Hand-over after the visit to the garage-supply chain

They want a telescoping magnetic pickup with a lamp, for mechanics who drop screws, nuts and sockets into dark engine bays. They will take 200,000 a year. It sells at the counter as a cheap tool, so cost matters more than anything but the reach.

**Size**
- Closed, it goes into their existing tray pocket, 200 mm long and 25 mm wide and deep. Leave 5 mm of the length free for a fingertip, so 195 mm at most.
- Open, at least 720 mm overall: 600 mm beyond a hand that takes 120 mm.
- The head must pass through a 22 mm opening.
- At most 110 g, ready for use.

**Work**
- Lift 1.5 kg of thick, flat steel, hanging in line with the tool.
- Stay at any length it is set to with a 300 g part hanging on it. Heavier parts may draw it out, but it must not come apart.
- Slide open and shut by hand, with no more than 25 N at any stage.
- Stand a 60 N pull when a part jams, and a 200 N push of the palm when it is shut.

**Light**
- It must fall on the spot where the magnet will land.
- It is used for a minute or two at a time. It must stay off in the tray and stay lit while a part is being lifted.
- It runs on cells that any shop sells, and the mechanic changes them on the spot without tools.

**Surroundings**
- Oily hands, swarf, and splashes of oil and coolant on the head. It is never dunked.
- It will be dropped on concrete, head first, from 1 m. It should still light and slide afterwards.
- Put something red on the handle, so that it is seen when it is left under a bonnet.

**Design reasoning**

**What the brief asks of the layout**

Length is the hard part: 195 mm closed must become 720 mm. The loads are 14.7 N of lift (1.5 kg), 60 N of pull through every joint, and 200 N of push with the tool shut. I rate the lift at 21.6 N, so that there is something in hand.

**Getting 720 mm out of a 195 mm pocket**

1. **Six sections.** Closed, the length is 35.4 mm of head, 151.5 mm of base tube and 5 mm of grip tail: 191.9 mm. The five joints stroke 128.6, 125.7, 122.8, 119.9 and 117.0 mm, together 614 mm, so the tool opens to 805.9 mm. Five sections, even at the full 195 mm, have four strokes of about 128 mm and reach only about 707 mm.

2. **Tubes of 10, 9, 8, 7, 6 and 5 mm with 0.2 mm walls, in half-hard stainless steel 304.** Between two tubes this leaves a gap of 0.3 mm a side, which takes a friction spring of 0.2 mm strip. A 0.3 mm wall would leave 0.2 mm, and the strip could not flex. The six tubes weigh 32 g (861 mm x π x 7.4 mm x 0.2 mm x 7.9 mg/mm³). Walls of 0.4 mm would double that and take the tool past 110 g.

3. **Necked mouths and flared rear ends.** Each mouth is necked by 0.25 mm a side. The tip tube's holds the head; the others guide the next tube with 0.05 mm of radial play. The moving tubes' rear ends are flared by as much and run in the bore round them. At full reach these two bearings span 20.6 mm in the largest joint and 17.4 mm in the smallest. Each neck reaches 0.6 mm further back than the one inside it, just enough for a shut tube to lie in its guide.

**Holding any length, and not coming apart**

4. **Two sprung leaves in each joint.** A tight fit of tube in tube would change its grip with every hundredth of a millimetre. Instead, each moving tube carries two curved phosphor bronze leaves, 15 mm long, whose wings are formed to stand 0.18 mm beyond the bore. I estimate 27 N a leaf, so a joint slides at 2 x 27 x 0.15 = 8 N greased and 16 N dry. Over the tubes' limits I estimate 18 to 34 N a leaf.

5. **The leaves are also the opening stop.** Their front edges meet the neck, and the inner tube's flare backs them. The catch is only 0.15 mm deep (0.2 mm of strip less 0.05 mm of play), so the edge is kept wide and only its corners are cut. Two claws hold each leaf in windows near the tube's rear end.

6. **The head is the closing stop.** It lands on the base tube's mouth, a ring of π x 9.3 x 0.2 = 5.8 mm², so 200 N gives 34 MPa. The tubes behind are then still 0.3 mm off their own stops: a plug in the base tube, and lips turned in at the windows of the others. Those only halt a tube that slides in while smaller ones are out.

**Light through the magnet**

7. **A ring magnet round the LED.** A neodymium ring of 15 x 6 x 5 mm has 148 mm² of face. With the LED beside it, a disc magnet could be about 13 mm across even in a 22 mm head. That is 133 mm², and the light would come from one side. By B²A/2µ0 the ring needs a mean of 0.5 T for 14.7 N and 0.6 T for 21.6 N, which N35 should give. It stands 0.6 mm proud of a brass barrel, which does not draw off its field.

8. **Three LR44 cells in the head.** They give 4.5 V for a 3.1 V LED; two would give 3.0 V. An 82 ohm resistor on the lamp board takes the other 1.4 V and passes 17 mA; below 70 ohm the LED would get more than its 20 mA. Two AAA cells side by side are 21 mm wide before any wall, and end to end they add 73 mm to the head. Cells in the grip would need a circuit across five sliding joints.

9. **The barrel is the switch.** It has to unscrew for the cells anyway, so a push button would only add pieces and a hole. On an M16 x 0.75 thread, three quarters of a turn moves it 0.56 mm. A curved ring on the lamp board meets the rear body's rim after about 150 degrees and is flat at 270 degrees, where it stops the turn. The lamp stays lit over that last third of a turn. An O-ring under the skirt, squeezed 15%, keeps the setting and keeps out oil.

10. **A contact shaped for the drop.** The cells rest on a brass ring with a 5 mm hole. If they bend it down, it passes round the LED's leads. It may sink by less than 1 mm, though, or the cells themselves touch the leads.

**The handle**

11. **Rubber grip and red collar.** The grip is 116.5 mm long and 19 mm over its four finger ridges, inside the 25 mm pocket. It is moulded under size and stretched over the tube. The collar shows 6 mm of red in front of it.

**Making 200,000 a year**

- Tubes: cut from drawn tube, necked and flared in dies; the tip tube's windows lanced before nesting, the others' as each tube goes on. One wall thickness throughout.
- Leaves and contacts: stamped from strip and formed; the contacts are then plated.
- Barrel and rear body: turned from free-cutting brass bar, knurled, nickel-chrome plated. They need thread reliefs and walls near 1 mm.
- Grip (TPE), collar and plug (ABS): injection moulded, with draft or a tapered bore.
- Cell sleeve: cut from extruded PVC tube. Spring: coiled from stainless wire.
- Lamp board: FR4, etched in panels, with the parts soldered on.
- Bought: magnet, LED, resistor, cells, O-ring 14.5 x 1.

**Order of assembly**

1. Seat two leaves on the tip tube, grease them, and pass the next tube over from the front. Lance its windows and repeat up to the base tube, which has none.
2. Put in the plug and crimp the tube on it. Glue on the collar and push on the grip.
3. Crimp the tip tube on the rear body's stem. This follows nesting, because the head cannot pass through the tubes.
4. Solder the resistor, contacts and LED to the board and glue it into the barrel. Bond the magnet after all soldering.
5. Fit O-ring, sleeve, spring and cells, and screw on the barrel.

**Check against the brief**

| Target | Verdict |
|---|---|
| Closed 195 mm, pocket 25 mm | met: 191.9 mm, 19 mm |
| Open 720 mm | met: 805.9 mm |
| Head through 22 mm | met: 18.6 mm over the bead |
| 110 g | met: 95 g |
| Lift 1.5 kg | to be tested with the bought magnet |
| Hold 300 g | to be tested; the loosest greased joint should hold 5.4 N against 3.9 N with the tool's own weight |
| Slide under 25 N | to be tested; 20 N for the tightest dry joint at a friction of 0.3 |
| Pull 60 N | to be tested; the weakest stop is estimated at 75 N |
| Push 200 N | to be tested; 34 MPa on the rim, but the rubber tail also presses on the plug, which only its crimp holds from behind; the force at which it slips is still to be calculated |
| Light on the spot, off in the tray, lit under load | met by layout; the O-ring's hold on the switch is to be tested |
| Common cells, no tools | met as drawn; to be checked again on the changed barrel |
| Cells kept from children (not in the brief, but needed before release) | missed: the barrel needs a catch |
| Oily hands, swarf | to be tested; the shaft is not sealed, and if swarf jams it, the necks' 0.05 mm of play must change |
| Splashes on the head | to be tested |
| 1 m drop | open, and to be tested. A drop on the head may set the base tube's shoulder slightly; whether the 9 mm tube then still slides, and whether the contact ring sinks by 1 mm, has to be worked out first. The brittle magnet stands proud and strikes first: if it cracks, the barrel's nose must come level with it |
| Red on the handle | met |
| Low cost | not costed; pieces, assembly and the tubes' inspection must be priced for 200,000 a year before release |

**Weak spots that I accept**

- Fully open and held level, the shaft yields at about 14 N at the magnet (760 MPa x 7.06 mm³ / 395 mm in the 7 mm tube). The rated load must hang in line.
- The tubes' diameters need close limits, which cost inspection.
- The round tubes turn in one another, so the user must hold the rear body while twisting the barrel.

**A weak spot that I do not accept**

The barrel comes off by plain unscrewing, which a child can do, and a child can swallow an LR44. Before release the barrel must be changed so that it comes off only with two independent hand movements at once, still without a tool, and this has to be tested, also after the 1 m drop. Until then the need to keep the cells from children is missed.

What has to be worked out is a catch between barrel and rear body. It must leave the 270 degrees between off and on free, and stop the barrel from unscrewing beyond off until a finger holds the catch back. The 22 mm opening leaves it 1.7 mm a side round the bead, and oily hands must still be able to work it. The model does not have this catch.

design.py (build123d, millimetres) builds the pieces and their assembly, and ends with product, the parts list, where each made piece names the folder of its shop programs. Its other words: bodies: what moves as one, the first standing still; joins: how the copies of a body hold; joints: a tree, each at 0 in the pose drawn; after: joints that move first; holds_by: the pair that keeps a setting, or hand, or load; flexible: thin and springy; stops: copies that meet at the end of a range; followers: pushed along until they touch; springs: their two ends; order: each copy with the way it comes from, and how far; show: about six seconds of the product at work; stands: false if it is held, hung or bolted down; set: formed after fitting; comes_out: pulls right out; prop: only held or worked on; bends: pressed aside as the other moves; carries: the load of its use; yearly: how many are made in a year; spec: the ratings, loads, sizes and flows of such a product; tolerances: datums, sizes and fits that matter, by piece.

FILE: design.py
"""Telescoping magnetic pickup tool with a twist-switched lamp in its head."""
from math import asin, cos, degrees, pi, radians, sin, sqrt, tan

from build123d import *

# Every piece lies along z, which runs from the magnet to the grip's tail.
LEAN = 24.5

# Shaft, from the base tube to the tip tube; the whole tool is 192 long closed, 806 open
TUBE_D = (10, 9, 8, 7, 6, 5)
SHOWING = (37.5, 37.5, 34, 37.5, 38.5)  # how far each moving tube stands out
BASE_L, WALL = 151.5, 0.2
OUTSIDE_BAND, BORE_BAND = (-0.02, 0.025), (-0.05, 0.075)  # limits on the diameters that set the leaves' bite and their catch behind the neck
STOP_GAP = 0.3  # pushed shut, the head lands on the mouths of the tubes while plug and lips are still so far off
STEP = 0.6  # each neck reaches so much further back than the one inside it, so that the shut tubes stay in their guides
NECK_L, SWAGE, SWAGE_R = 0.7, 0.25, 0.4  # the mouth, necked at 45 degrees, guides the next tube and stops its leaves (NECK_L: the tip tube's)
FLARE_L = 0.5  # the rear end is flared by as much: it runs in the bore round it and backs the leaves
WINDOW_AT, WINDOW_L, WINDOW_PLAY = 1.3, 1.9, 0.1  # two lanced windows for the claws, from the rear end
LIP_R, LIP_L = 0.2, 0.9  # each window's sides are turned in as two lips, which carry the next tube along
RATED_LOAD = 21.6  # hanging in line with the shaft, which it draws out to its stops

# Friction leaves, two a joint, named by the tube that carries them. Each wing is formed LEAF_FREE degrees flatter than it is drawn, and its
# edge then stands 0.18 beyond the bore: a leaf presses with 27 N at 460 MPa, and a joint slides at 8 N greased (friction 0.15), 16 N dry (0.3)
LEAF_T, LEAF_AT, LEAF_L = 0.2, 0.9, 15
LEAF_FREE, LEAF_BITE = 5.5, 0.03
LEAF_ARC = {9: 37, 8: 43, 7: 51, 6: 62, 5: 78}  # degrees that it curves from the spine's middle to each edge
SPINE_ARC, LEAF_FLAT, LEAF_EDGE, LEAF_NOTCH = 8, 0.2, 0.4, 0.4
LEAD_IN = 0.5  # the wings' front corners are cut off; the wide edge between them meets the neck and keeps both tubes round
CLAW_AT, CLAW_W, CLAW_R, CLAW_L = 0.6, 1.5, 0.4, 0.7

# Handle
GRIP_L, BASE_SHOWING = 116.5, 34
GRIP_R = ((0, 7.3), (12, 7.6), (30, 7.8), (55, 8), (80, 7.9), (96, 7.7), (108, 7.3))  # (z, radius)
TAIL = ((111.5, 6.4), (114.5, 4), (GRIP_L, 1.6))  # (z, radius)
RIDGES, RIDGE_AT, RIDGE_PITCH, RIDGE_H = 4, 35, 20.5, 3
COLLAR_D, COLLAR_L, COLLAR_R = 13, 6, 0.6
CORE_D, CORE_L = 12.4, 8  # the collar's sleeve inside the grip
PLUG_L, PLUG_SPIGOT, PLUG_WALL, PLUG_PLAY = 1.2, 0.8, 1.2, 0.1
GRIP_STRETCH, SLIP, DRAFT = 0.6, 0.2, 1.2  # on the diameter: the grip's interference, the play of collar, magnet, LED and board
BORE_TAPER, BORE_LEAD, VENT_D = 0.4, 2.5, 2  # the grip's bore widens toward its mouth and is vented at the tail

# Barrel, from its nose
BARREL_D, BARREL_L, BEAD_D, BEAD_L, EDGE = 18, 26, 18.6, 1.5, 0.3
BARREL_KNURL = (2.8, 7.8, 40)  # from, to, diamonds round it
KNURL_ROWS, KNURL_DEPTH, KNURL_V = 2, 0.3, 130  # diamonds along a band; the grooves' depth, and their angle along the axis
MAGNET_PROUD = 0.6
MAGNET_D, MAGNET_BORE, MAGNET_L = 15, 6, 5
WEB_T = 1  # behind the magnet; with the LED glued in its hole it keeps swarf and oil from the board
LAMP_BORE, BOARD_AT, BOARD_SEAT = 12, 8.5, 15
THREAD_D, PITCH, NUT_THREAD, SKIRT_BORE = 16, 0.75, (12, 20), 16.3  # M16 x 0.75
SKIRT_LEAD = 0.8  # a cone that takes the O-ring in
OFF_TURN = 270  # the barrel stands three quarters of a turn back from its stop

# Lamp: spring, cells, centre contact, resistor, LED, and the sprung rim contact, which closes on the rear body's rim
BOARD_D, BOARD_T, LEAD_HOLE = BOARD_SEAT - SLIP, 1, 0.9
LED_D, LED_H, LED_FLANGE_D, LED_FLANGE_H = 5, 8.6, 5.8, 1  # 5 mm (T-1 3/4) LED
LEAD_PITCH, LEAD_W, LEAD_L = 2.54, 0.5, 1.8
RESISTOR, RESISTOR_AT = (1.25, 2, 0.5), 4.3  # 0805 chip, and its distance from the axis, beside the LED
CONTACT_T, CONTACT_W, CONTACT_H, CONTACT_R = 0.3, 2.5, 1.8, 0.3
CROWN_D, CROWN_HOLE = 7.4, 5  # the centre contact's ring, whose hole clears the LED's leads and pads
TAB_PITCH, TAB_W, TAB_L, TAB_HOLE = 8.6, 1, 1.5, 1.2
RIM_D, RIM_W, RIM_T = 14, 1.2, 0.25
RIM_BOW = 100  # radius of its curve: it gives 0.25 under 2 N, and the lamp stays lit over the last third of a turn
CELLS, CELL_D, CELL_H, BUTTON_D, BUTTON_H = 3, 11.6, 5.4, 9, 0.4  # IEC LR44
SLEEVE_D, SLEEVE_WALL, SLEEVE_L = 12.6, 0.4, 21.5  # takes IEC LR44 cells
SPRING_D, SPRING_WIRE, SPRING_COILS, SPRING_FREE = 6, 0.5, 3, 8.5

# Rear body, from its contact rim
BODY_D, BODY_L, BOSS_D, BOSS_L = 16, 24.5, 5.8, 0.8
BODY_KNURL = (17.8, 23.5, 28)
SPIGOT_D, BODY_THREAD, RELIEF_L = 14.8, (2.5, 9), 1.5
CELL_BORE, CELL_DEPTH = 12.8, 22
SEAT_D, SEAT_DEPTH = 5.8, 1  # wedges the spring's end coil
STEM_D, STEM_L, CRIMP_L = TUBE_D[-1] - 2 * WALL - 0.05, 8, 1  # slips into the tip tube, whose mouth is crimped into its groove
ORING_BORE, ORING_CORD = 14.5, 1  # squeezed 15% under the skirt, it drags 35 N mm or more and keeps the switch as set
GROOVE_AT, GROOVE_D = 12, 14.6  # for the O-ring 14.5 x 1, as wide as the thread's relief

# Sample load: a twisted steel strap with an eye
STRAP_T, STRAP_Y, STRAP_TAIL = 0.8, 8, 12
STRAP = ((-7, 0, 9, 0), (-15, 0.6, 8, 8), (-23, 0.8, 8, 13), (-30, 1.6, 7.5, 14), (-38, 0.6, 4.5, 18), (-46, -0.3, 3, 24))  # (x, rise, width, twist)
EYE_AT, EYE_D, EYE_HOLE = (-9.5, -5.5), 17.5, 8.5  # from the neck

# Places along the axis, from the barrel's nose
SWITCH_GAP = PITCH * OFF_TURN / 360
BOARD_BACK = BOARD_AT + BOARD_T
BODY_AT = BOARD_BACK + RIM_T + SWITCH_GAP
CELLS_AT = BOARD_BACK + CONTACT_H
SPRING_AT = CELLS_AT + CELLS * CELL_H
SPRING_L = BODY_AT + CELL_DEPTH + SEAT_DEPTH - SPRING_AT
MOVING = range(1, len(TUBE_D))
TIP = MOVING[-1]
LANDING = [BOSS_L if d - 2 * (WALL + SWAGE) < BOSS_D else 0 for d in TUBE_D]  # each mouth meets the rear body's boss or its face
NECK = [BOSS_L + NECK_L + (TIP - i) * STEP - landing for i, landing in enumerate(LANDING)]
TUBE_L = [BASE_L, *[BASE_L - PLUG_L - PLUG_SPIGOT - (i - 1) * (WINDOW_AT + WINDOW_L) - i * STOP_GAP - LANDING[i] for i in MOVING]]
MOUTH = [BODY_AT + BODY_L + BOSS_L + sum(SHOWING[i:]) for i in range(len(TUBE_D))]
REAR = [mouth + length for mouth, length in zip(MOUTH, TUBE_L)]
COLLAR_AT = MOUTH[0] + BASE_SHOWING
GRIP_AT = COLLAR_AT + COLLAR_L
GRIP_DEPTH = REAR[0] - GRIP_AT
ON_AXIS = (Align.CENTER, Align.CENTER, Align.MIN)


def travel(i):
    """How far tube i goes in, until the head lands on the tube round it, and out, until its leaves meet the neck."""
    return [LANDING[i - 1] - LANDING[i] - SHOWING[i - 1], REAR[i] - LEAF_AT - LEAF_L - MOUTH[i - 1] - NECK[i - 1] - LEAF_T]


def leaf_radius(i):
    """Inside radius of a leaf whose spine lies on tube i, and whose edges are drawn LEAF_BITE into the bore round it."""
    arc = LEAF_ARC[TUBE_D[i]]
    edge = Vector(TUBE_D[i] / 2, 0) + Vector(0, LEAF_FLAT).rotate(Axis.Z, SPINE_ARC) + Vector(LEAF_T, LEAF_EDGE).rotate(Axis.Z, arc)
    chord = Vector(1, 0).rotate(Axis.Z, arc) - Vector(1, 0)
    reach, along = TUBE_D[i - 1] / 2 - WALL + LEAF_BITE, edge.dot(chord.normalized())
    return (sqrt(reach**2 - edge.length**2 + along**2) - along) / chord.length


def leaf_arms(i):
    """The claw and the wing on each side of the spine: (from, to, inside radius, bend angle, straight end)."""
    return [(CLAW_AT, CLAW_AT + CLAW_W, CLAW_R, 90 - SPINE_ARC, CLAW_L),
            (CLAW_AT + CLAW_W + LEAF_NOTCH, LEAF_L, leaf_radius(i), LEAF_ARC[TUBE_D[i]] - SPINE_ARC, LEAF_EDGE)]


def make_tube(i):
    """Tube i from its mouth, of one wall throughout. The base tube's rear end is necked on the plug."""
    r, length, bend_r = (TUBE_D[i] - WALL) / 2, TUBE_L[i], LIP_R + WALL / 2
    rear = r + SWAGE if i in MOVING else r - SWAGE
    with BuildPart() as tube:
        with BuildSketch(Plane.XZ):
            with BuildLine():
                FilletPolyline((r - SWAGE, 0), (r - SWAGE, NECK[i]), (r, NECK[i] + SWAGE), (r, length - FLARE_L - SWAGE),
                               (rear, length - FLARE_L), (rear, length), radius=SWAGE_R)
            trace(line_width=WALL)
        revolve(axis=Axis.Z)
        if i in MOVING:
            claw = (leaf_radius(i) - CLAW_R) * sin(radians(SPINE_ARC)) + LEAF_FLAT + CLAW_R + LEAF_T
            half, windows = claw + WINDOW_PLAY, Plane.XY.offset(length - WINDOW_AT)
            root = degrees(asin((half + WALL + LIP_R) / (r - bend_r)))
            with BuildSketch(windows):
                Rectangle(2 * TUBE_D[i], 2 * (half + WALL + LIP_R))
            extrude(amount=-WINDOW_L, mode=Mode.SUBTRACT)
            with BuildSketch(windows):
                with BuildLine():
                    bend = JernArc(Vector(r, 0).rotate(Axis.Z, root), Vector(0, -1).rotate(Axis.Z, root), bend_r, -90 - root)
                    Line(bend @ 1, bend @ 1 + bend % 1 * LIP_L)
                trace(line_width=WALL)
                mirror(about=Plane.XZ)
                mirror(about=Plane.YZ)
            extrude(amount=WINDOW_L, dir=(0, 0, -1))
    return tube.part


def make_leaf(i):
    """Curved leaf from its rear edge, on the tube's +x side: a spine over the whole length, two claws and two springy wings."""
    radius = leaf_radius(i)
    spine = (0, LEAF_L, 0, 0, 0)
    with BuildPart() as leaf:
        for start, end, bend_r, angle, straight in (spine, *leaf_arms(i)):
            with BuildSketch(Plane.XY.offset(-start)):
                with BuildLine():
                    crown = CenterArc((TUBE_D[i] / 2 - radius, 0), radius + LEAF_T / 2, -SPINE_ARC, 2 * SPINE_ARC)
                    side = [flat := Line(crown @ 1, crown @ 1 + crown % 1 * (LEAF_FLAT if angle else LEAF_FLAT / 2))]
                    if angle:
                        bend = JernArc(flat @ 1, flat % 1, bend_r + LEAF_T / 2, angle)
                        side += [bend, edge := Line(bend @ 1, bend @ 1 + bend % 1 * straight)]
                    mirror(side, Plane.XZ)
                trace(line_width=LEAF_T)
            extrude(amount=end - start, dir=(0, 0, -1))
        with BuildSketch(Plane(edge @ 1 - (0, 0, LEAF_L), x_dir=(0, 0, 1), z_dir=(edge % 1).rotate(Axis.Z, 90))):
            RegularPolygon(LEAD_IN, 4)
        corner = extrude(amount=LEAD_IN / 2, both=True, mode=Mode.SUBTRACT)
        mirror(corner, Plane.XZ, mode=Mode.SUBTRACT)
    return leaf.part


def make_plug():
    """Cored plug from its stop face, with a spigot that the base tube is crimped on."""
    bore = TUBE_D[0] - 2 * WALL
    with BuildPart() as plug:
        Cylinder((bore - PLUG_PLAY) / 2, PLUG_L, align=ON_AXIS)
        Cylinder(bore / 2 - SWAGE, PLUG_L + PLUG_SPIGOT, align=ON_AXIS)
        with BuildSketch(Plane.XY.offset(PLUG_L + PLUG_SPIGOT)):
            Circle(bore / 2 - SWAGE - PLUG_WALL)
        extrude(amount=PLUG_WALL - PLUG_L - PLUG_SPIGOT, taper=DRAFT, mode=Mode.SUBTRACT)
    return plug.part


def make_collar():
    with BuildPart() as collar:
        with BuildSketch(Plane.XY.offset(COLLAR_L)):
            Circle(COLLAR_D / 2)
        extrude(amount=-COLLAR_L, taper=DRAFT)
        fillet(collar.edges().sort_by(Axis.Z)[0], COLLAR_R)
        with BuildSketch(Plane.XY.offset(COLLAR_L)):
            Circle(CORE_D / 2)
        extrude(amount=CORE_L, taper=DRAFT / 2)
        for length in (-COLLAR_L, CORE_L):
            with BuildSketch(Plane.XY.offset(COLLAR_L)):
                Circle((TUBE_D[0] + SLIP) / 2)
            extrude(amount=length, taper=-DRAFT / 2, mode=Mode.SUBTRACT)
    return collar.part


def grip_outside():
    """Oval sections that swell toward +x at each finger ridge, and a pointed tail."""
    back = Spline(*GRIP_R)
    tail_at, tail_r = GRIP_R[-1]
    steps = 42
    with BuildPart() as body:
        for k in range(steps + 1):
            z, r, _ = back @ (k / steps)
            phase = (z - RIDGE_AT) / RIDGE_PITCH
            swell = RIDGE_H * cos(pi * phase) ** 2 if -0.5 < phase < RIDGES - 0.5 else 0
            with BuildSketch(Plane.XY.offset(z)), Locations((swell / 2, 0)):
                Ellipse(r + swell / 2, r)
        loft()
        with BuildSketch(Plane.XZ):
            with BuildLine():
                outline = Spline((tail_r, tail_at), *[(r, z) for z, r in TAIL], tangents=((0, 1), (-1, 0.7)))
                Polyline(outline @ 1, (0, GRIP_L), (0, tail_at), outline @ 0)
            make_face()
        revolve(axis=Axis.Z)
    return body.part


def grip_bore():
    """Smaller than collar and base tube, so that the rubber grips them; a cone leads on to each."""
    mouth, floor = CORE_D - GRIP_STRETCH, TUBE_D[0] - GRIP_STRETCH
    return turned([(0, 0), (CORE_D, 0), (mouth, GRIP_STRETCH), (mouth, CORE_L), (floor + BORE_TAPER, CORE_L + BORE_LEAD),
                   (floor, GRIP_DEPTH), (2 * VENT_D, GRIP_DEPTH), (VENT_D, GRIP_L), (0, GRIP_L)])


def make_grip():
    with BuildPart() as grip:
        add(grip_outside())
        add(grip_bore(), mode=Mode.SUBTRACT)
    return grip.part


def turned(outline):
    """A piece revolved from (diameter, z) corners."""
    with BuildPart() as piece:
        with BuildSketch(Plane.XZ):
            Polygon(*[(d / 2, z) for d, z in outline], align=None)
        revolve(axis=Axis.Z)
    return piece.part


def knurl_lead(band):
    start, end, diamonds = band
    return (end - start) * diamonds / KNURL_ROWS


def knurled(blank, d, band):
    """Crossing right- and left-hand V grooves over a band of diameter d."""
    start, end, diamonds = band
    over = 0.1
    half = (KNURL_DEPTH + over) * tan(radians(KNURL_V / 2))
    with BuildPart() as piece:
        add(blank)
        for left in (False, True):
            with BuildPart(mode=Mode.PRIVATE) as groove:
                with BuildSketch(Plane.XZ), Locations((d / 2, start)):
                    Polygon((-KNURL_DEPTH, 0), (over, -half), (over, half), align=None)
                with BuildLine():
                    Helix(knurl_lead(band), end - start, d / 2, center=(0, 0, start), lefthand=left)
                sweep(is_frenet=True)
            with PolarLocations(0, diamonds, start_angle=180 / diamonds * left):
                add(groove.part, mode=Mode.SUBTRACT)
    return piece.part


def make_barrel():
    seat, seat_l, bead_at = MAGNET_D + SLIP, MAGNET_L - MAGNET_PROUD, BARREL_L - BEAD_L
    blank = turned([
        (seat, 0), (BARREL_D - 2 * EDGE, 0), (BARREL_D, EDGE), (BARREL_D, bead_at - EDGE), (BEAD_D, bead_at),
        (BEAD_D, BARREL_L - EDGE), (BEAD_D - 2 * EDGE, BARREL_L), (SKIRT_BORE + 2 * EDGE, BARREL_L), (SKIRT_BORE, BARREL_L - SKIRT_LEAD),
        (SKIRT_BORE, NUT_THREAD[1]), (THREAD_D, NUT_THREAD[1]), (THREAD_D, NUT_THREAD[0]), (SKIRT_BORE, NUT_THREAD[0]),
        (SKIRT_BORE, NUT_THREAD[0] - RELIEF_L), (BOARD_SEAT, NUT_THREAD[0] - RELIEF_L), (BOARD_SEAT, BOARD_AT), (LAMP_BORE, BOARD_AT),
        (LAMP_BORE, seat_l + WEB_T), (LED_D + SLIP, seat_l + WEB_T), (LED_D + SLIP, seat_l), (seat, seat_l)])
    return knurled(blank, BARREL_D, BARREL_KNURL)


def make_rear_body():
    """Knurled cell cup, with a grooved stem that the tip tube is crimped on."""
    start, end = BODY_THREAD
    lead, root, floor = (THREAD_D - SPIGOT_D) / 2, BODY_L + BOSS_L, CELL_DEPTH + SEAT_DEPTH
    groove = TUBE_D[-1] - 2 * (WALL + SWAGE)
    blank = turned([
        (CELL_BORE, 0), (SPIGOT_D, 0), (SPIGOT_D, start - lead), (THREAD_D, start), (THREAD_D, end), (SPIGOT_D, end),
        (SPIGOT_D, end + RELIEF_L), (BODY_D, end + RELIEF_L), (BODY_D, GROOVE_AT), (GROOVE_D, GROOVE_AT),
        (GROOVE_D, GROOVE_AT + RELIEF_L), (BODY_D, GROOVE_AT + RELIEF_L), (BODY_D, BODY_L - EDGE), (BODY_D - 2 * EDGE, BODY_L),
        (BOSS_D, BODY_L), (BOSS_D, root), (groove, root), (groove, root + CRIMP_L), (STEM_D, root + CRIMP_L),
        (STEM_D, root + STEM_L - EDGE), (STEM_D - 2 * EDGE, root + STEM_L), (0, root + STEM_L),
        (0, floor), (SEAT_D, floor), (SEAT_D, CELL_DEPTH), (CELL_BORE, CELL_DEPTH)])
    return knurled(blank, BODY_D, BODY_KNURL)


def make_ring(d, bore, length):
    with BuildPart() as ring:
        with BuildSketch():
            Circle(d / 2)
            Circle(bore / 2, mode=Mode.SUBTRACT)
        extrude(amount=length)
    return ring.part


def make_magnet():
    with BuildPart() as magnet:
        add(make_ring(MAGNET_D, MAGNET_BORE, MAGNET_L))
        chamfer(magnet.edges().filter_by(GeomType.CIRCLE), EDGE / 2)
    return magnet.part


def make_oring():
    with BuildPart() as oring:
        Torus((ORING_BORE + ORING_CORD) / 2, ORING_CORD / 2)
    return oring.part


def make_sleeve():
    return make_ring(SLEEVE_D, SLEEVE_D - 2 * SLEEVE_WALL, SLEEVE_L)


def make_spring():
    """The room that the coil takes as fitted."""
    return make_ring(SPRING_D, SPRING_D - 2 * SPRING_WIRE, SPRING_L)


def make_board():
    """LED and resistor on top; centre contact and rim contact underneath."""
    with BuildPart() as board:
        Cylinder(BOARD_D / 2, BOARD_T, align=ON_AXIS)
        with GridLocations(LEAD_PITCH, 0, 2, 1):
            Hole(LEAD_HOLE / 2)
        with GridLocations(0, TAB_PITCH, 1, 2):
            Hole(TAB_HOLE / 2)
    return board.part


def make_contact():
    """Bridge whose crown is a ring, so that a knock of the cells can't bend it onto the LED's leads.
    Its shoulders stand on the board and its tabs go through."""
    y, top = TAB_PITCH / 2, CONTACT_H - CONTACT_T / 2
    with BuildPart() as contact:
        with BuildSketch(Plane.YZ):
            with BuildLine():
                FilletPolyline((-y, -TAB_L), (-y, top), (y, top), (y, -TAB_L), radius=CONTACT_R + CONTACT_T / 2)
            trace(line_width=CONTACT_T)
        extrude(amount=CONTACT_W / 2, both=True)
        with Locations((0, 0, top)):
            Cylinder(CROWN_D / 2, CONTACT_T)
            Hole(CROWN_HOLE / 2)
        with PolarLocations(TAB_W / 2, 2):
            Box(CONTACT_W, 2 * TAB_PITCH, TAB_L, align=(Align.MIN, Align.CENTER, Align.MAX), mode=Mode.SUBTRACT)
    return contact.part


def make_rim_contact():
    """Curved ring, soldered to the board where it lies on it; the rear body's rim presses it flat. Drawn free."""
    with BuildPart() as contact:
        with BuildSketch(Plane.XZ), Locations((0, RIM_BOW + RIM_T)):
            Circle(RIM_BOW + RIM_T)
            Circle(RIM_BOW, mode=Mode.SUBTRACT)
        extrude(amount=RIM_D, both=True)
        add(make_ring(RIM_D, RIM_D - 2 * RIM_W, RIM_BOW), mode=Mode.INTERSECT)
    return contact.part


def make_led():
    with BuildPart() as led:
        Cylinder(LED_D / 2, LED_H - LED_D / 2, align=ON_AXIS)
        with Locations((0, 0, LED_H - LED_D / 2)):
            Sphere(LED_D / 2)
        Cylinder(LED_FLANGE_D / 2, LED_FLANGE_H, align=ON_AXIS)
        with BuildSketch(), GridLocations(LEAD_PITCH, 0, 2, 1):
            Rectangle(LEAD_W, LEAD_W)
        extrude(amount=-LEAD_L)
    return led.part


def make_resistor():
    with BuildPart() as resistor:
        Box(*RESISTOR, align=ON_AXIS)
    return resistor.part


def make_cell():
    """Plus face on z = 0, minus button on top."""
    with BuildPart() as cell:
        Cylinder(CELL_D / 2, CELL_H - BUTTON_H, align=ON_AXIS)
        fillet(cell.edges().filter_by(GeomType.CIRCLE), EDGE)
        Cylinder(BUTTON_D / 2, CELL_H, align=ON_AXIS)
    return cell.part

def make_strap():
    with BuildPart() as strap:
        for x, rise, width, twist in STRAP:
            with BuildSketch(Plane.YZ.offset(x)), Locations((0, rise)):
                Rectangle(width, STRAP_T, rotation=twist)
        loft()
        with BuildSketch(Pos(x, 0, rise) * Rot(twist, 0, 0)):
            with Locations(EYE_AT):
                Circle(EYE_D / 2)
            Rectangle(width, width, align=(Align.MAX, Align.CENTER))
            make_hull()
            with Locations(EYE_AT):
                Circle(EYE_HOLE / 2, mode=Mode.SUBTRACT)
        extrude(amount=STRAP_T / 2, both=True)
        x, _, width, _ = STRAP[0]
        with Locations((x, 0)):
            Box(STRAP_TAIL, width, STRAP_T, align=(Align.MIN, Align.CENTER, Align.CENTER))
    return strap.part


POSE = Pos(0, 0, BARREL_D / 2 * sin(radians(LEAN))) * Rot(0, LEAN, 0)
UP = [sin(radians(LEAN)), 0, cos(radians(LEAN))]
DOWN = [-v for v in UP]
ACROSS = Vector(1, 0, 0).rotate(Axis.Y, LEAN)
FLIP = Rot(180, 0, 0)


def at(z):
    return POSE * Pos(0, 0, z)


def point(z):
    return list(at(z).position)


def leaves(i):
    leaf = make_leaf(i)
    return [at(REAR[i] - LEAF_AT) * Rot(0, 0, angle) * leaf for angle in (0, 180)]

if __name__ == "__main__":
    cell = make_cell()
    assembly = Compound(children=[
        at(GRIP_AT) * make_grip(),  # Grip-1
        at(COLLAR_AT) * make_collar(),  # Collar-1
        at(REAR[0] - PLUG_L - PLUG_SPIGOT) * make_plug(),  # Base plug-1
        at(MOUTH[0]) * make_tube(0),  # Tube 10-1
        at(MOUTH[1]) * make_tube(1),  # Tube 9-1
        at(MOUTH[2]) * make_tube(2),  # Tube 8-1
        at(MOUTH[3]) * make_tube(3),  # Tube 7-1
        at(MOUTH[4]) * make_tube(4),  # Tube 6-1
        at(MOUTH[5]) * make_tube(5),  # Tube 5-1
        *leaves(1),  # Friction leaf 9
        *leaves(2),  # Friction leaf 8
        *leaves(3),  # Friction leaf 7
        *leaves(4),  # Friction leaf 6
        *leaves(5),  # Friction leaf 5
        at(BODY_AT) * make_rear_body(),  # Rear body-1
        at(BODY_AT + GROOVE_AT + RELIEF_L / 2) * make_oring(),  # O-ring-1
        at(SPRING_AT) * make_spring(),  # Contact spring-1
        at(BODY_AT + CELL_DEPTH - SLEEVE_L) * make_sleeve(),  # Cell sleeve-1
        *[at(CELLS_AT + k * CELL_H) * cell for k in range(CELLS)],  # Cell
        at(0) * make_barrel(),  # Barrel-1
        at(BOARD_BACK) * FLIP * make_board(),  # Lamp board-1
        at(BOARD_AT) * FLIP * make_led(),  # LED-1
        at(BOARD_AT) * FLIP * Pos(RESISTOR_AT, 0) * make_resistor(),  # Resistor-1
        at(BOARD_BACK) * make_contact(),  # Centre contact-1
        at(BOARD_BACK) * make_rim_contact(),  # Rim contact-1
        at(-MAGNET_PROUD) * make_magnet(),  # Ring magnet-1
        at(-MAGNET_PROUD - STRAP_T / 2) * Pos(0, STRAP_Y) * make_strap(),  # Steel strap-1
    ])

TUBE = [f"Tube {d}-1" for d in TUBE_D]
LEAVES = {i: [f"Friction leaf {TUBE_D[i]}-{k}" for k in (1, 2)] for i in MOVING}
SECTION = ["handle", *[f"section {d}" for d in TUBE_D[1:]]]
JOINT = {i: f"joint {TUBE_D[i]}" for i in MOVING}
SLIDE = {i: f"{JOINT[i]}.slide" for i in MOVING}
STACK = [f"Cell-{k + 1}" for k in range(CELLS)]


def nest(i):
    """Tube i gets its leaves and is greased; the next larger tube, already necked and flared, goes over it from the front and is then lanced.
    The base tube has no flare: a split funnel on the fixture leads the leaves into it."""
    seat = [{"put": [leaf], "from": list(ACROSS * side), "travel": 10} for leaf, side in zip(LEAVES[i], (1, -1))]
    return [*seat, {"put": [TUBE[i - 1]], "from": DOWN, "travel": REAR[i - 1] - MOUTH[TIP] + 5}]


def limits(i):
    """Tube i's toleranced diameters: its outside, if it carries leaves; its neck and bore, if leaves run in it."""
    r, middle = TUBE_D[i] / 2, TUBE_L[i] / 2
    outside = [{"at": [r, 0, middle], "size": OUTSIDE_BAND}] if i in MOVING else []
    bores = [{"at": skin, "size": BORE_BAND} for skin in ([r - WALL - SWAGE, 0, NECK[i] / 2], [r - WALL, 0, middle])] if i < TIP else []
    return {"features": outside + bores}


product = {
    "name": "Telescoping magnetic pickup tool with lamp",
    "yearly": 200000,
    "pieces": {
        "Grip": {"folder": "grip", "material": "TPE", "finish": "#2c2c2c rubber"},
        "Collar": {"folder": "collar", "material": "ABS", "finish": "#e8100c plastic"},
        "Base plug": {"folder": "base_plug", "material": "ABS", "finish": "black plastic"},
        # The tubes are 304 drawn half hard, and the leaves spring-hard strip; the grades name no temper
        **{f"Tube {d}": {"folder": f"tube_{d}", "material": "stainless steel 304", "finish": "polished stainless steel", "set": True} for d in TUBE_D},
        **{f"Friction leaf {d}": {"folder": f"leaf_{d}", "material": "phosphor bronze", "finish": "phosphor bronze", "flexible": True} for d in TUBE_D[1:]},
        "Rear body": {"folder": "rear_body", "material": "brass C360", "finish": "chrome", "threads": [
            {"male": True, "d": THREAD_D, "pitch": PITCH, "from": [0, 0, BODY_THREAD[0]], "to": [0, 0, BODY_THREAD[1]]}]},
        "Barrel": {"folder": "barrel", "material": "brass C360", "finish": "chrome", "threads": [
            {"male": False, "d": THREAD_D, "pitch": PITCH, "from": [0, 0, NUT_THREAD[1]], "to": [0, 0, NUT_THREAD[0]]}]},
        "Contact spring": {"folder": "contact_spring", "material": "stainless steel 304", "finish": "stainless steel"},
        "Cell sleeve": {"folder": "cell_sleeve", "material": "PVC", "finish": "white plastic"},
        "Lamp board": {"folder": "lamp_board", "material": "FR4", "finish": "green plastic"},
        "Centre contact": {"folder": "centre_contact", "material": "brass C260", "finish": "nickel"},
        "Rim contact": {"folder": "rim_contact", "material": "phosphor bronze", "finish": "nickel", "flexible": True},
        "O-ring": {"bought": f"ORING {ORING_BORE}x{ORING_CORD}", "material": "rubber NBR", "finish": "black rubber"},
        "LED": {"bought": "white LED 5 mm 3.1 V 20 mA, leads clipped", "material": "epoxy", "finish": "clear", "grams": 0.3},
        "Resistor": {"bought": "chip resistor 0805 82 ohm", "material": "epoxy", "finish": "black plastic", "grams": 0.005},
        "Cell": {"bought": "LR44 (AG13) button cell 1.5 V", "material": "steel", "finish": "nickel", "grams": 2},
        "Ring magnet": {"bought": "NdFeB N35 ring magnet 15 x 6 x 5, axial", "material": "NdFeB", "finish": "nickel", "grams": 5.6},
        # The strap is a sample load, which the maker neither buys nor sells
        "Steel strap": {"bought": "steel strap with an eye (sample load)", "material": "steel", "finish": "zinc steel", "grams": 3, "prop": True},
    },
    "bodies": {
        "handle": ["Grip-1", "Collar-1", "Base plug-1", TUBE[0]],
        **{SECTION[i]: [TUBE[i], *LEAVES[i]] for i in MOVING[:-1]},
        SECTION[TIP]: [TUBE[TIP], *LEAVES[TIP], "Rear body-1", "O-ring-1", "Cell sleeve-1", "Contact spring-1"],
        "barrel": ["Barrel-1", "Lamp board-1", "LED-1", "Resistor-1", "Centre contact-1", "Rim contact-1", "Ring magnet-1", "Steel strap-1"],
        "cells": STACK,
    },
    "joins": [
        ["Collar-1", TUBE[0], "glue"], ["Grip-1", TUBE[0], "press"], ["Grip-1", "Collar-1", "press"], [TUBE[0], "Base plug-1", "crimp"],
        [TUBE[TIP], "Rear body-1", "crimp"], ["Cell sleeve-1", "Rear body-1", "glue"],
        *[[copy, "Barrel-1", "glue"] for copy in ("Lamp board-1", "LED-1", "Ring magnet-1")],
        *[[copy, "Lamp board-1", "solder"] for copy in ("LED-1", "Resistor-1", "Centre contact-1", "Rim contact-1")],
        ["Steel strap-1", "Ring magnet-1", "magnet"],
    ],
    "joints": [
        # Round tubes turn in one another as well. Both leaves of a joint hold it and stop it; one is named for the pair
        # Each range is given with the smaller sections shut; while they are out, a tube goes on by STOP_GAP to plug or lips
        *[{"name": JOINT[i], "type": "turn-slide", "on": SECTION[i - 1], "moves": SECTION[i], "at": point(MOUTH[i - 1]), "axis": DOWN,
           "range": travel(i), "after": {SLIDE[k]: travel(k)[0] for k in MOVING[i:]}, "holds_by": [LEAVES[i][0], TUBE[i - 1]]} for i in MOVING],
        # The thread lets go after ten turns; the range runs on until the skirt is clear of the rear body
        {"name": "twist switch", "type": "screw", "on": SECTION[TIP], "moves": "barrel", "at": point(NUT_THREAD[0]), "axis": UP, "pitch": PITCH,
         "range": [-360 * (BARREL_L - BODY_AT) / PITCH, OFF_TURN], "comes_out": True, "holds_by": ["O-ring-1", "Barrel-1"]},
        # With the barrel off, the three cells drop out singly; the range ends where the spring is free
        {"name": "cell stack", "type": "slide", "on": SECTION[TIP], "moves": "cells", "at": point(CELLS_AT), "axis": UP,
         "range": [SPRING_L - SPRING_FREE, SWITCH_GAP]},
    ],
    "followers": [{"joint": "cell stack", "between": [STACK[0], "Centre contact-1"], "toward": -1}],
    "bends": [["Rim contact-1", "Rear body-1"]],
    "springs": [{"copy": "Contact spring-1", "from": ["cells", point(SPRING_AT)], "to": [SECTION[TIP], point(SPRING_AT + SPRING_L)]}],
    "stops": [
        *[{"joint": SLIDE[i], "at": travel(i)[0], "between": ["Rear body-1", TUBE[i - 1]]} for i in MOVING],
        *[{"joint": SLIDE[i], "at": travel(i)[1], "between": [LEAVES[i][0], TUBE[i - 1]]} for i in MOVING],
        {"joint": "twist switch", "at": OFF_TURN, "between": ["Rim contact-1", "Rear body-1"]},
    ],
    "order": [
        {"put": [TUBE[TIP]]},
        *[step for i in reversed(MOVING) for step in nest(i)],
        {"put": ["Base plug-1"], "from": UP, "travel": 10},
        {"put": ["Collar-1"], "from": UP, "travel": GRIP_L + 5},
        {"put": ["Grip-1"], "from": UP, "travel": GRIP_L},
        *[{"put": [copy], "from": DOWN, "travel": 30} for copy in ("Rear body-1", "O-ring-1", "Cell sleeve-1", "Contact spring-1", *STACK[::-1])],
        {"group": "lamp", "steps": [
            {"put": ["Lamp board-1"]}, {"put": ["Resistor-1"], "from": DOWN, "travel": 10},
            {"put": ["Rim contact-1"], "from": UP, "travel": 10},
            {"put": ["LED-1"], "from": DOWN, "travel": 10}, {"put": ["Centre contact-1"], "from": UP, "travel": 10}]},
        {"group": "nose", "steps": [
            {"put": ["Barrel-1"]}, {"put": ["@lamp"], "from": UP, "travel": 30}, {"put": ["Ring magnet-1"], "from": DOWN, "travel": 10}]},
        {"put": ["@nose"], "from": DOWN, "travel": 25},
        {"put": ["Steel strap-1"], "from": DOWN, "travel": 10},
    ],
    "show": [
        {"move": {"twist switch": OFF_TURN}, "seconds": 1},
        {"light": True, "seconds": 0.5},
        {"move": {SLIDE[i]: travel(i)[1] for i in MOVING}, "seconds": 2},
        {"move": {SLIDE[i]: travel(i)[0] for i in MOVING}, "seconds": 2.5},
    ],
    "tolerances": {f"Tube {d}": limits(i) for i, d in enumerate(TUBE_D)},
    "carries": [{"on": ["Ring magnet-1"], "newtons": RATED_LOAD, "way": DOWN}],
    "stands": False,
    "spec": {"volts": 4.5, "watts": 0.08, "grams": 95, "loads": [{"on": "Ring magnet-1", "newtons": RATED_LOAD, "way": DOWN}]},
}
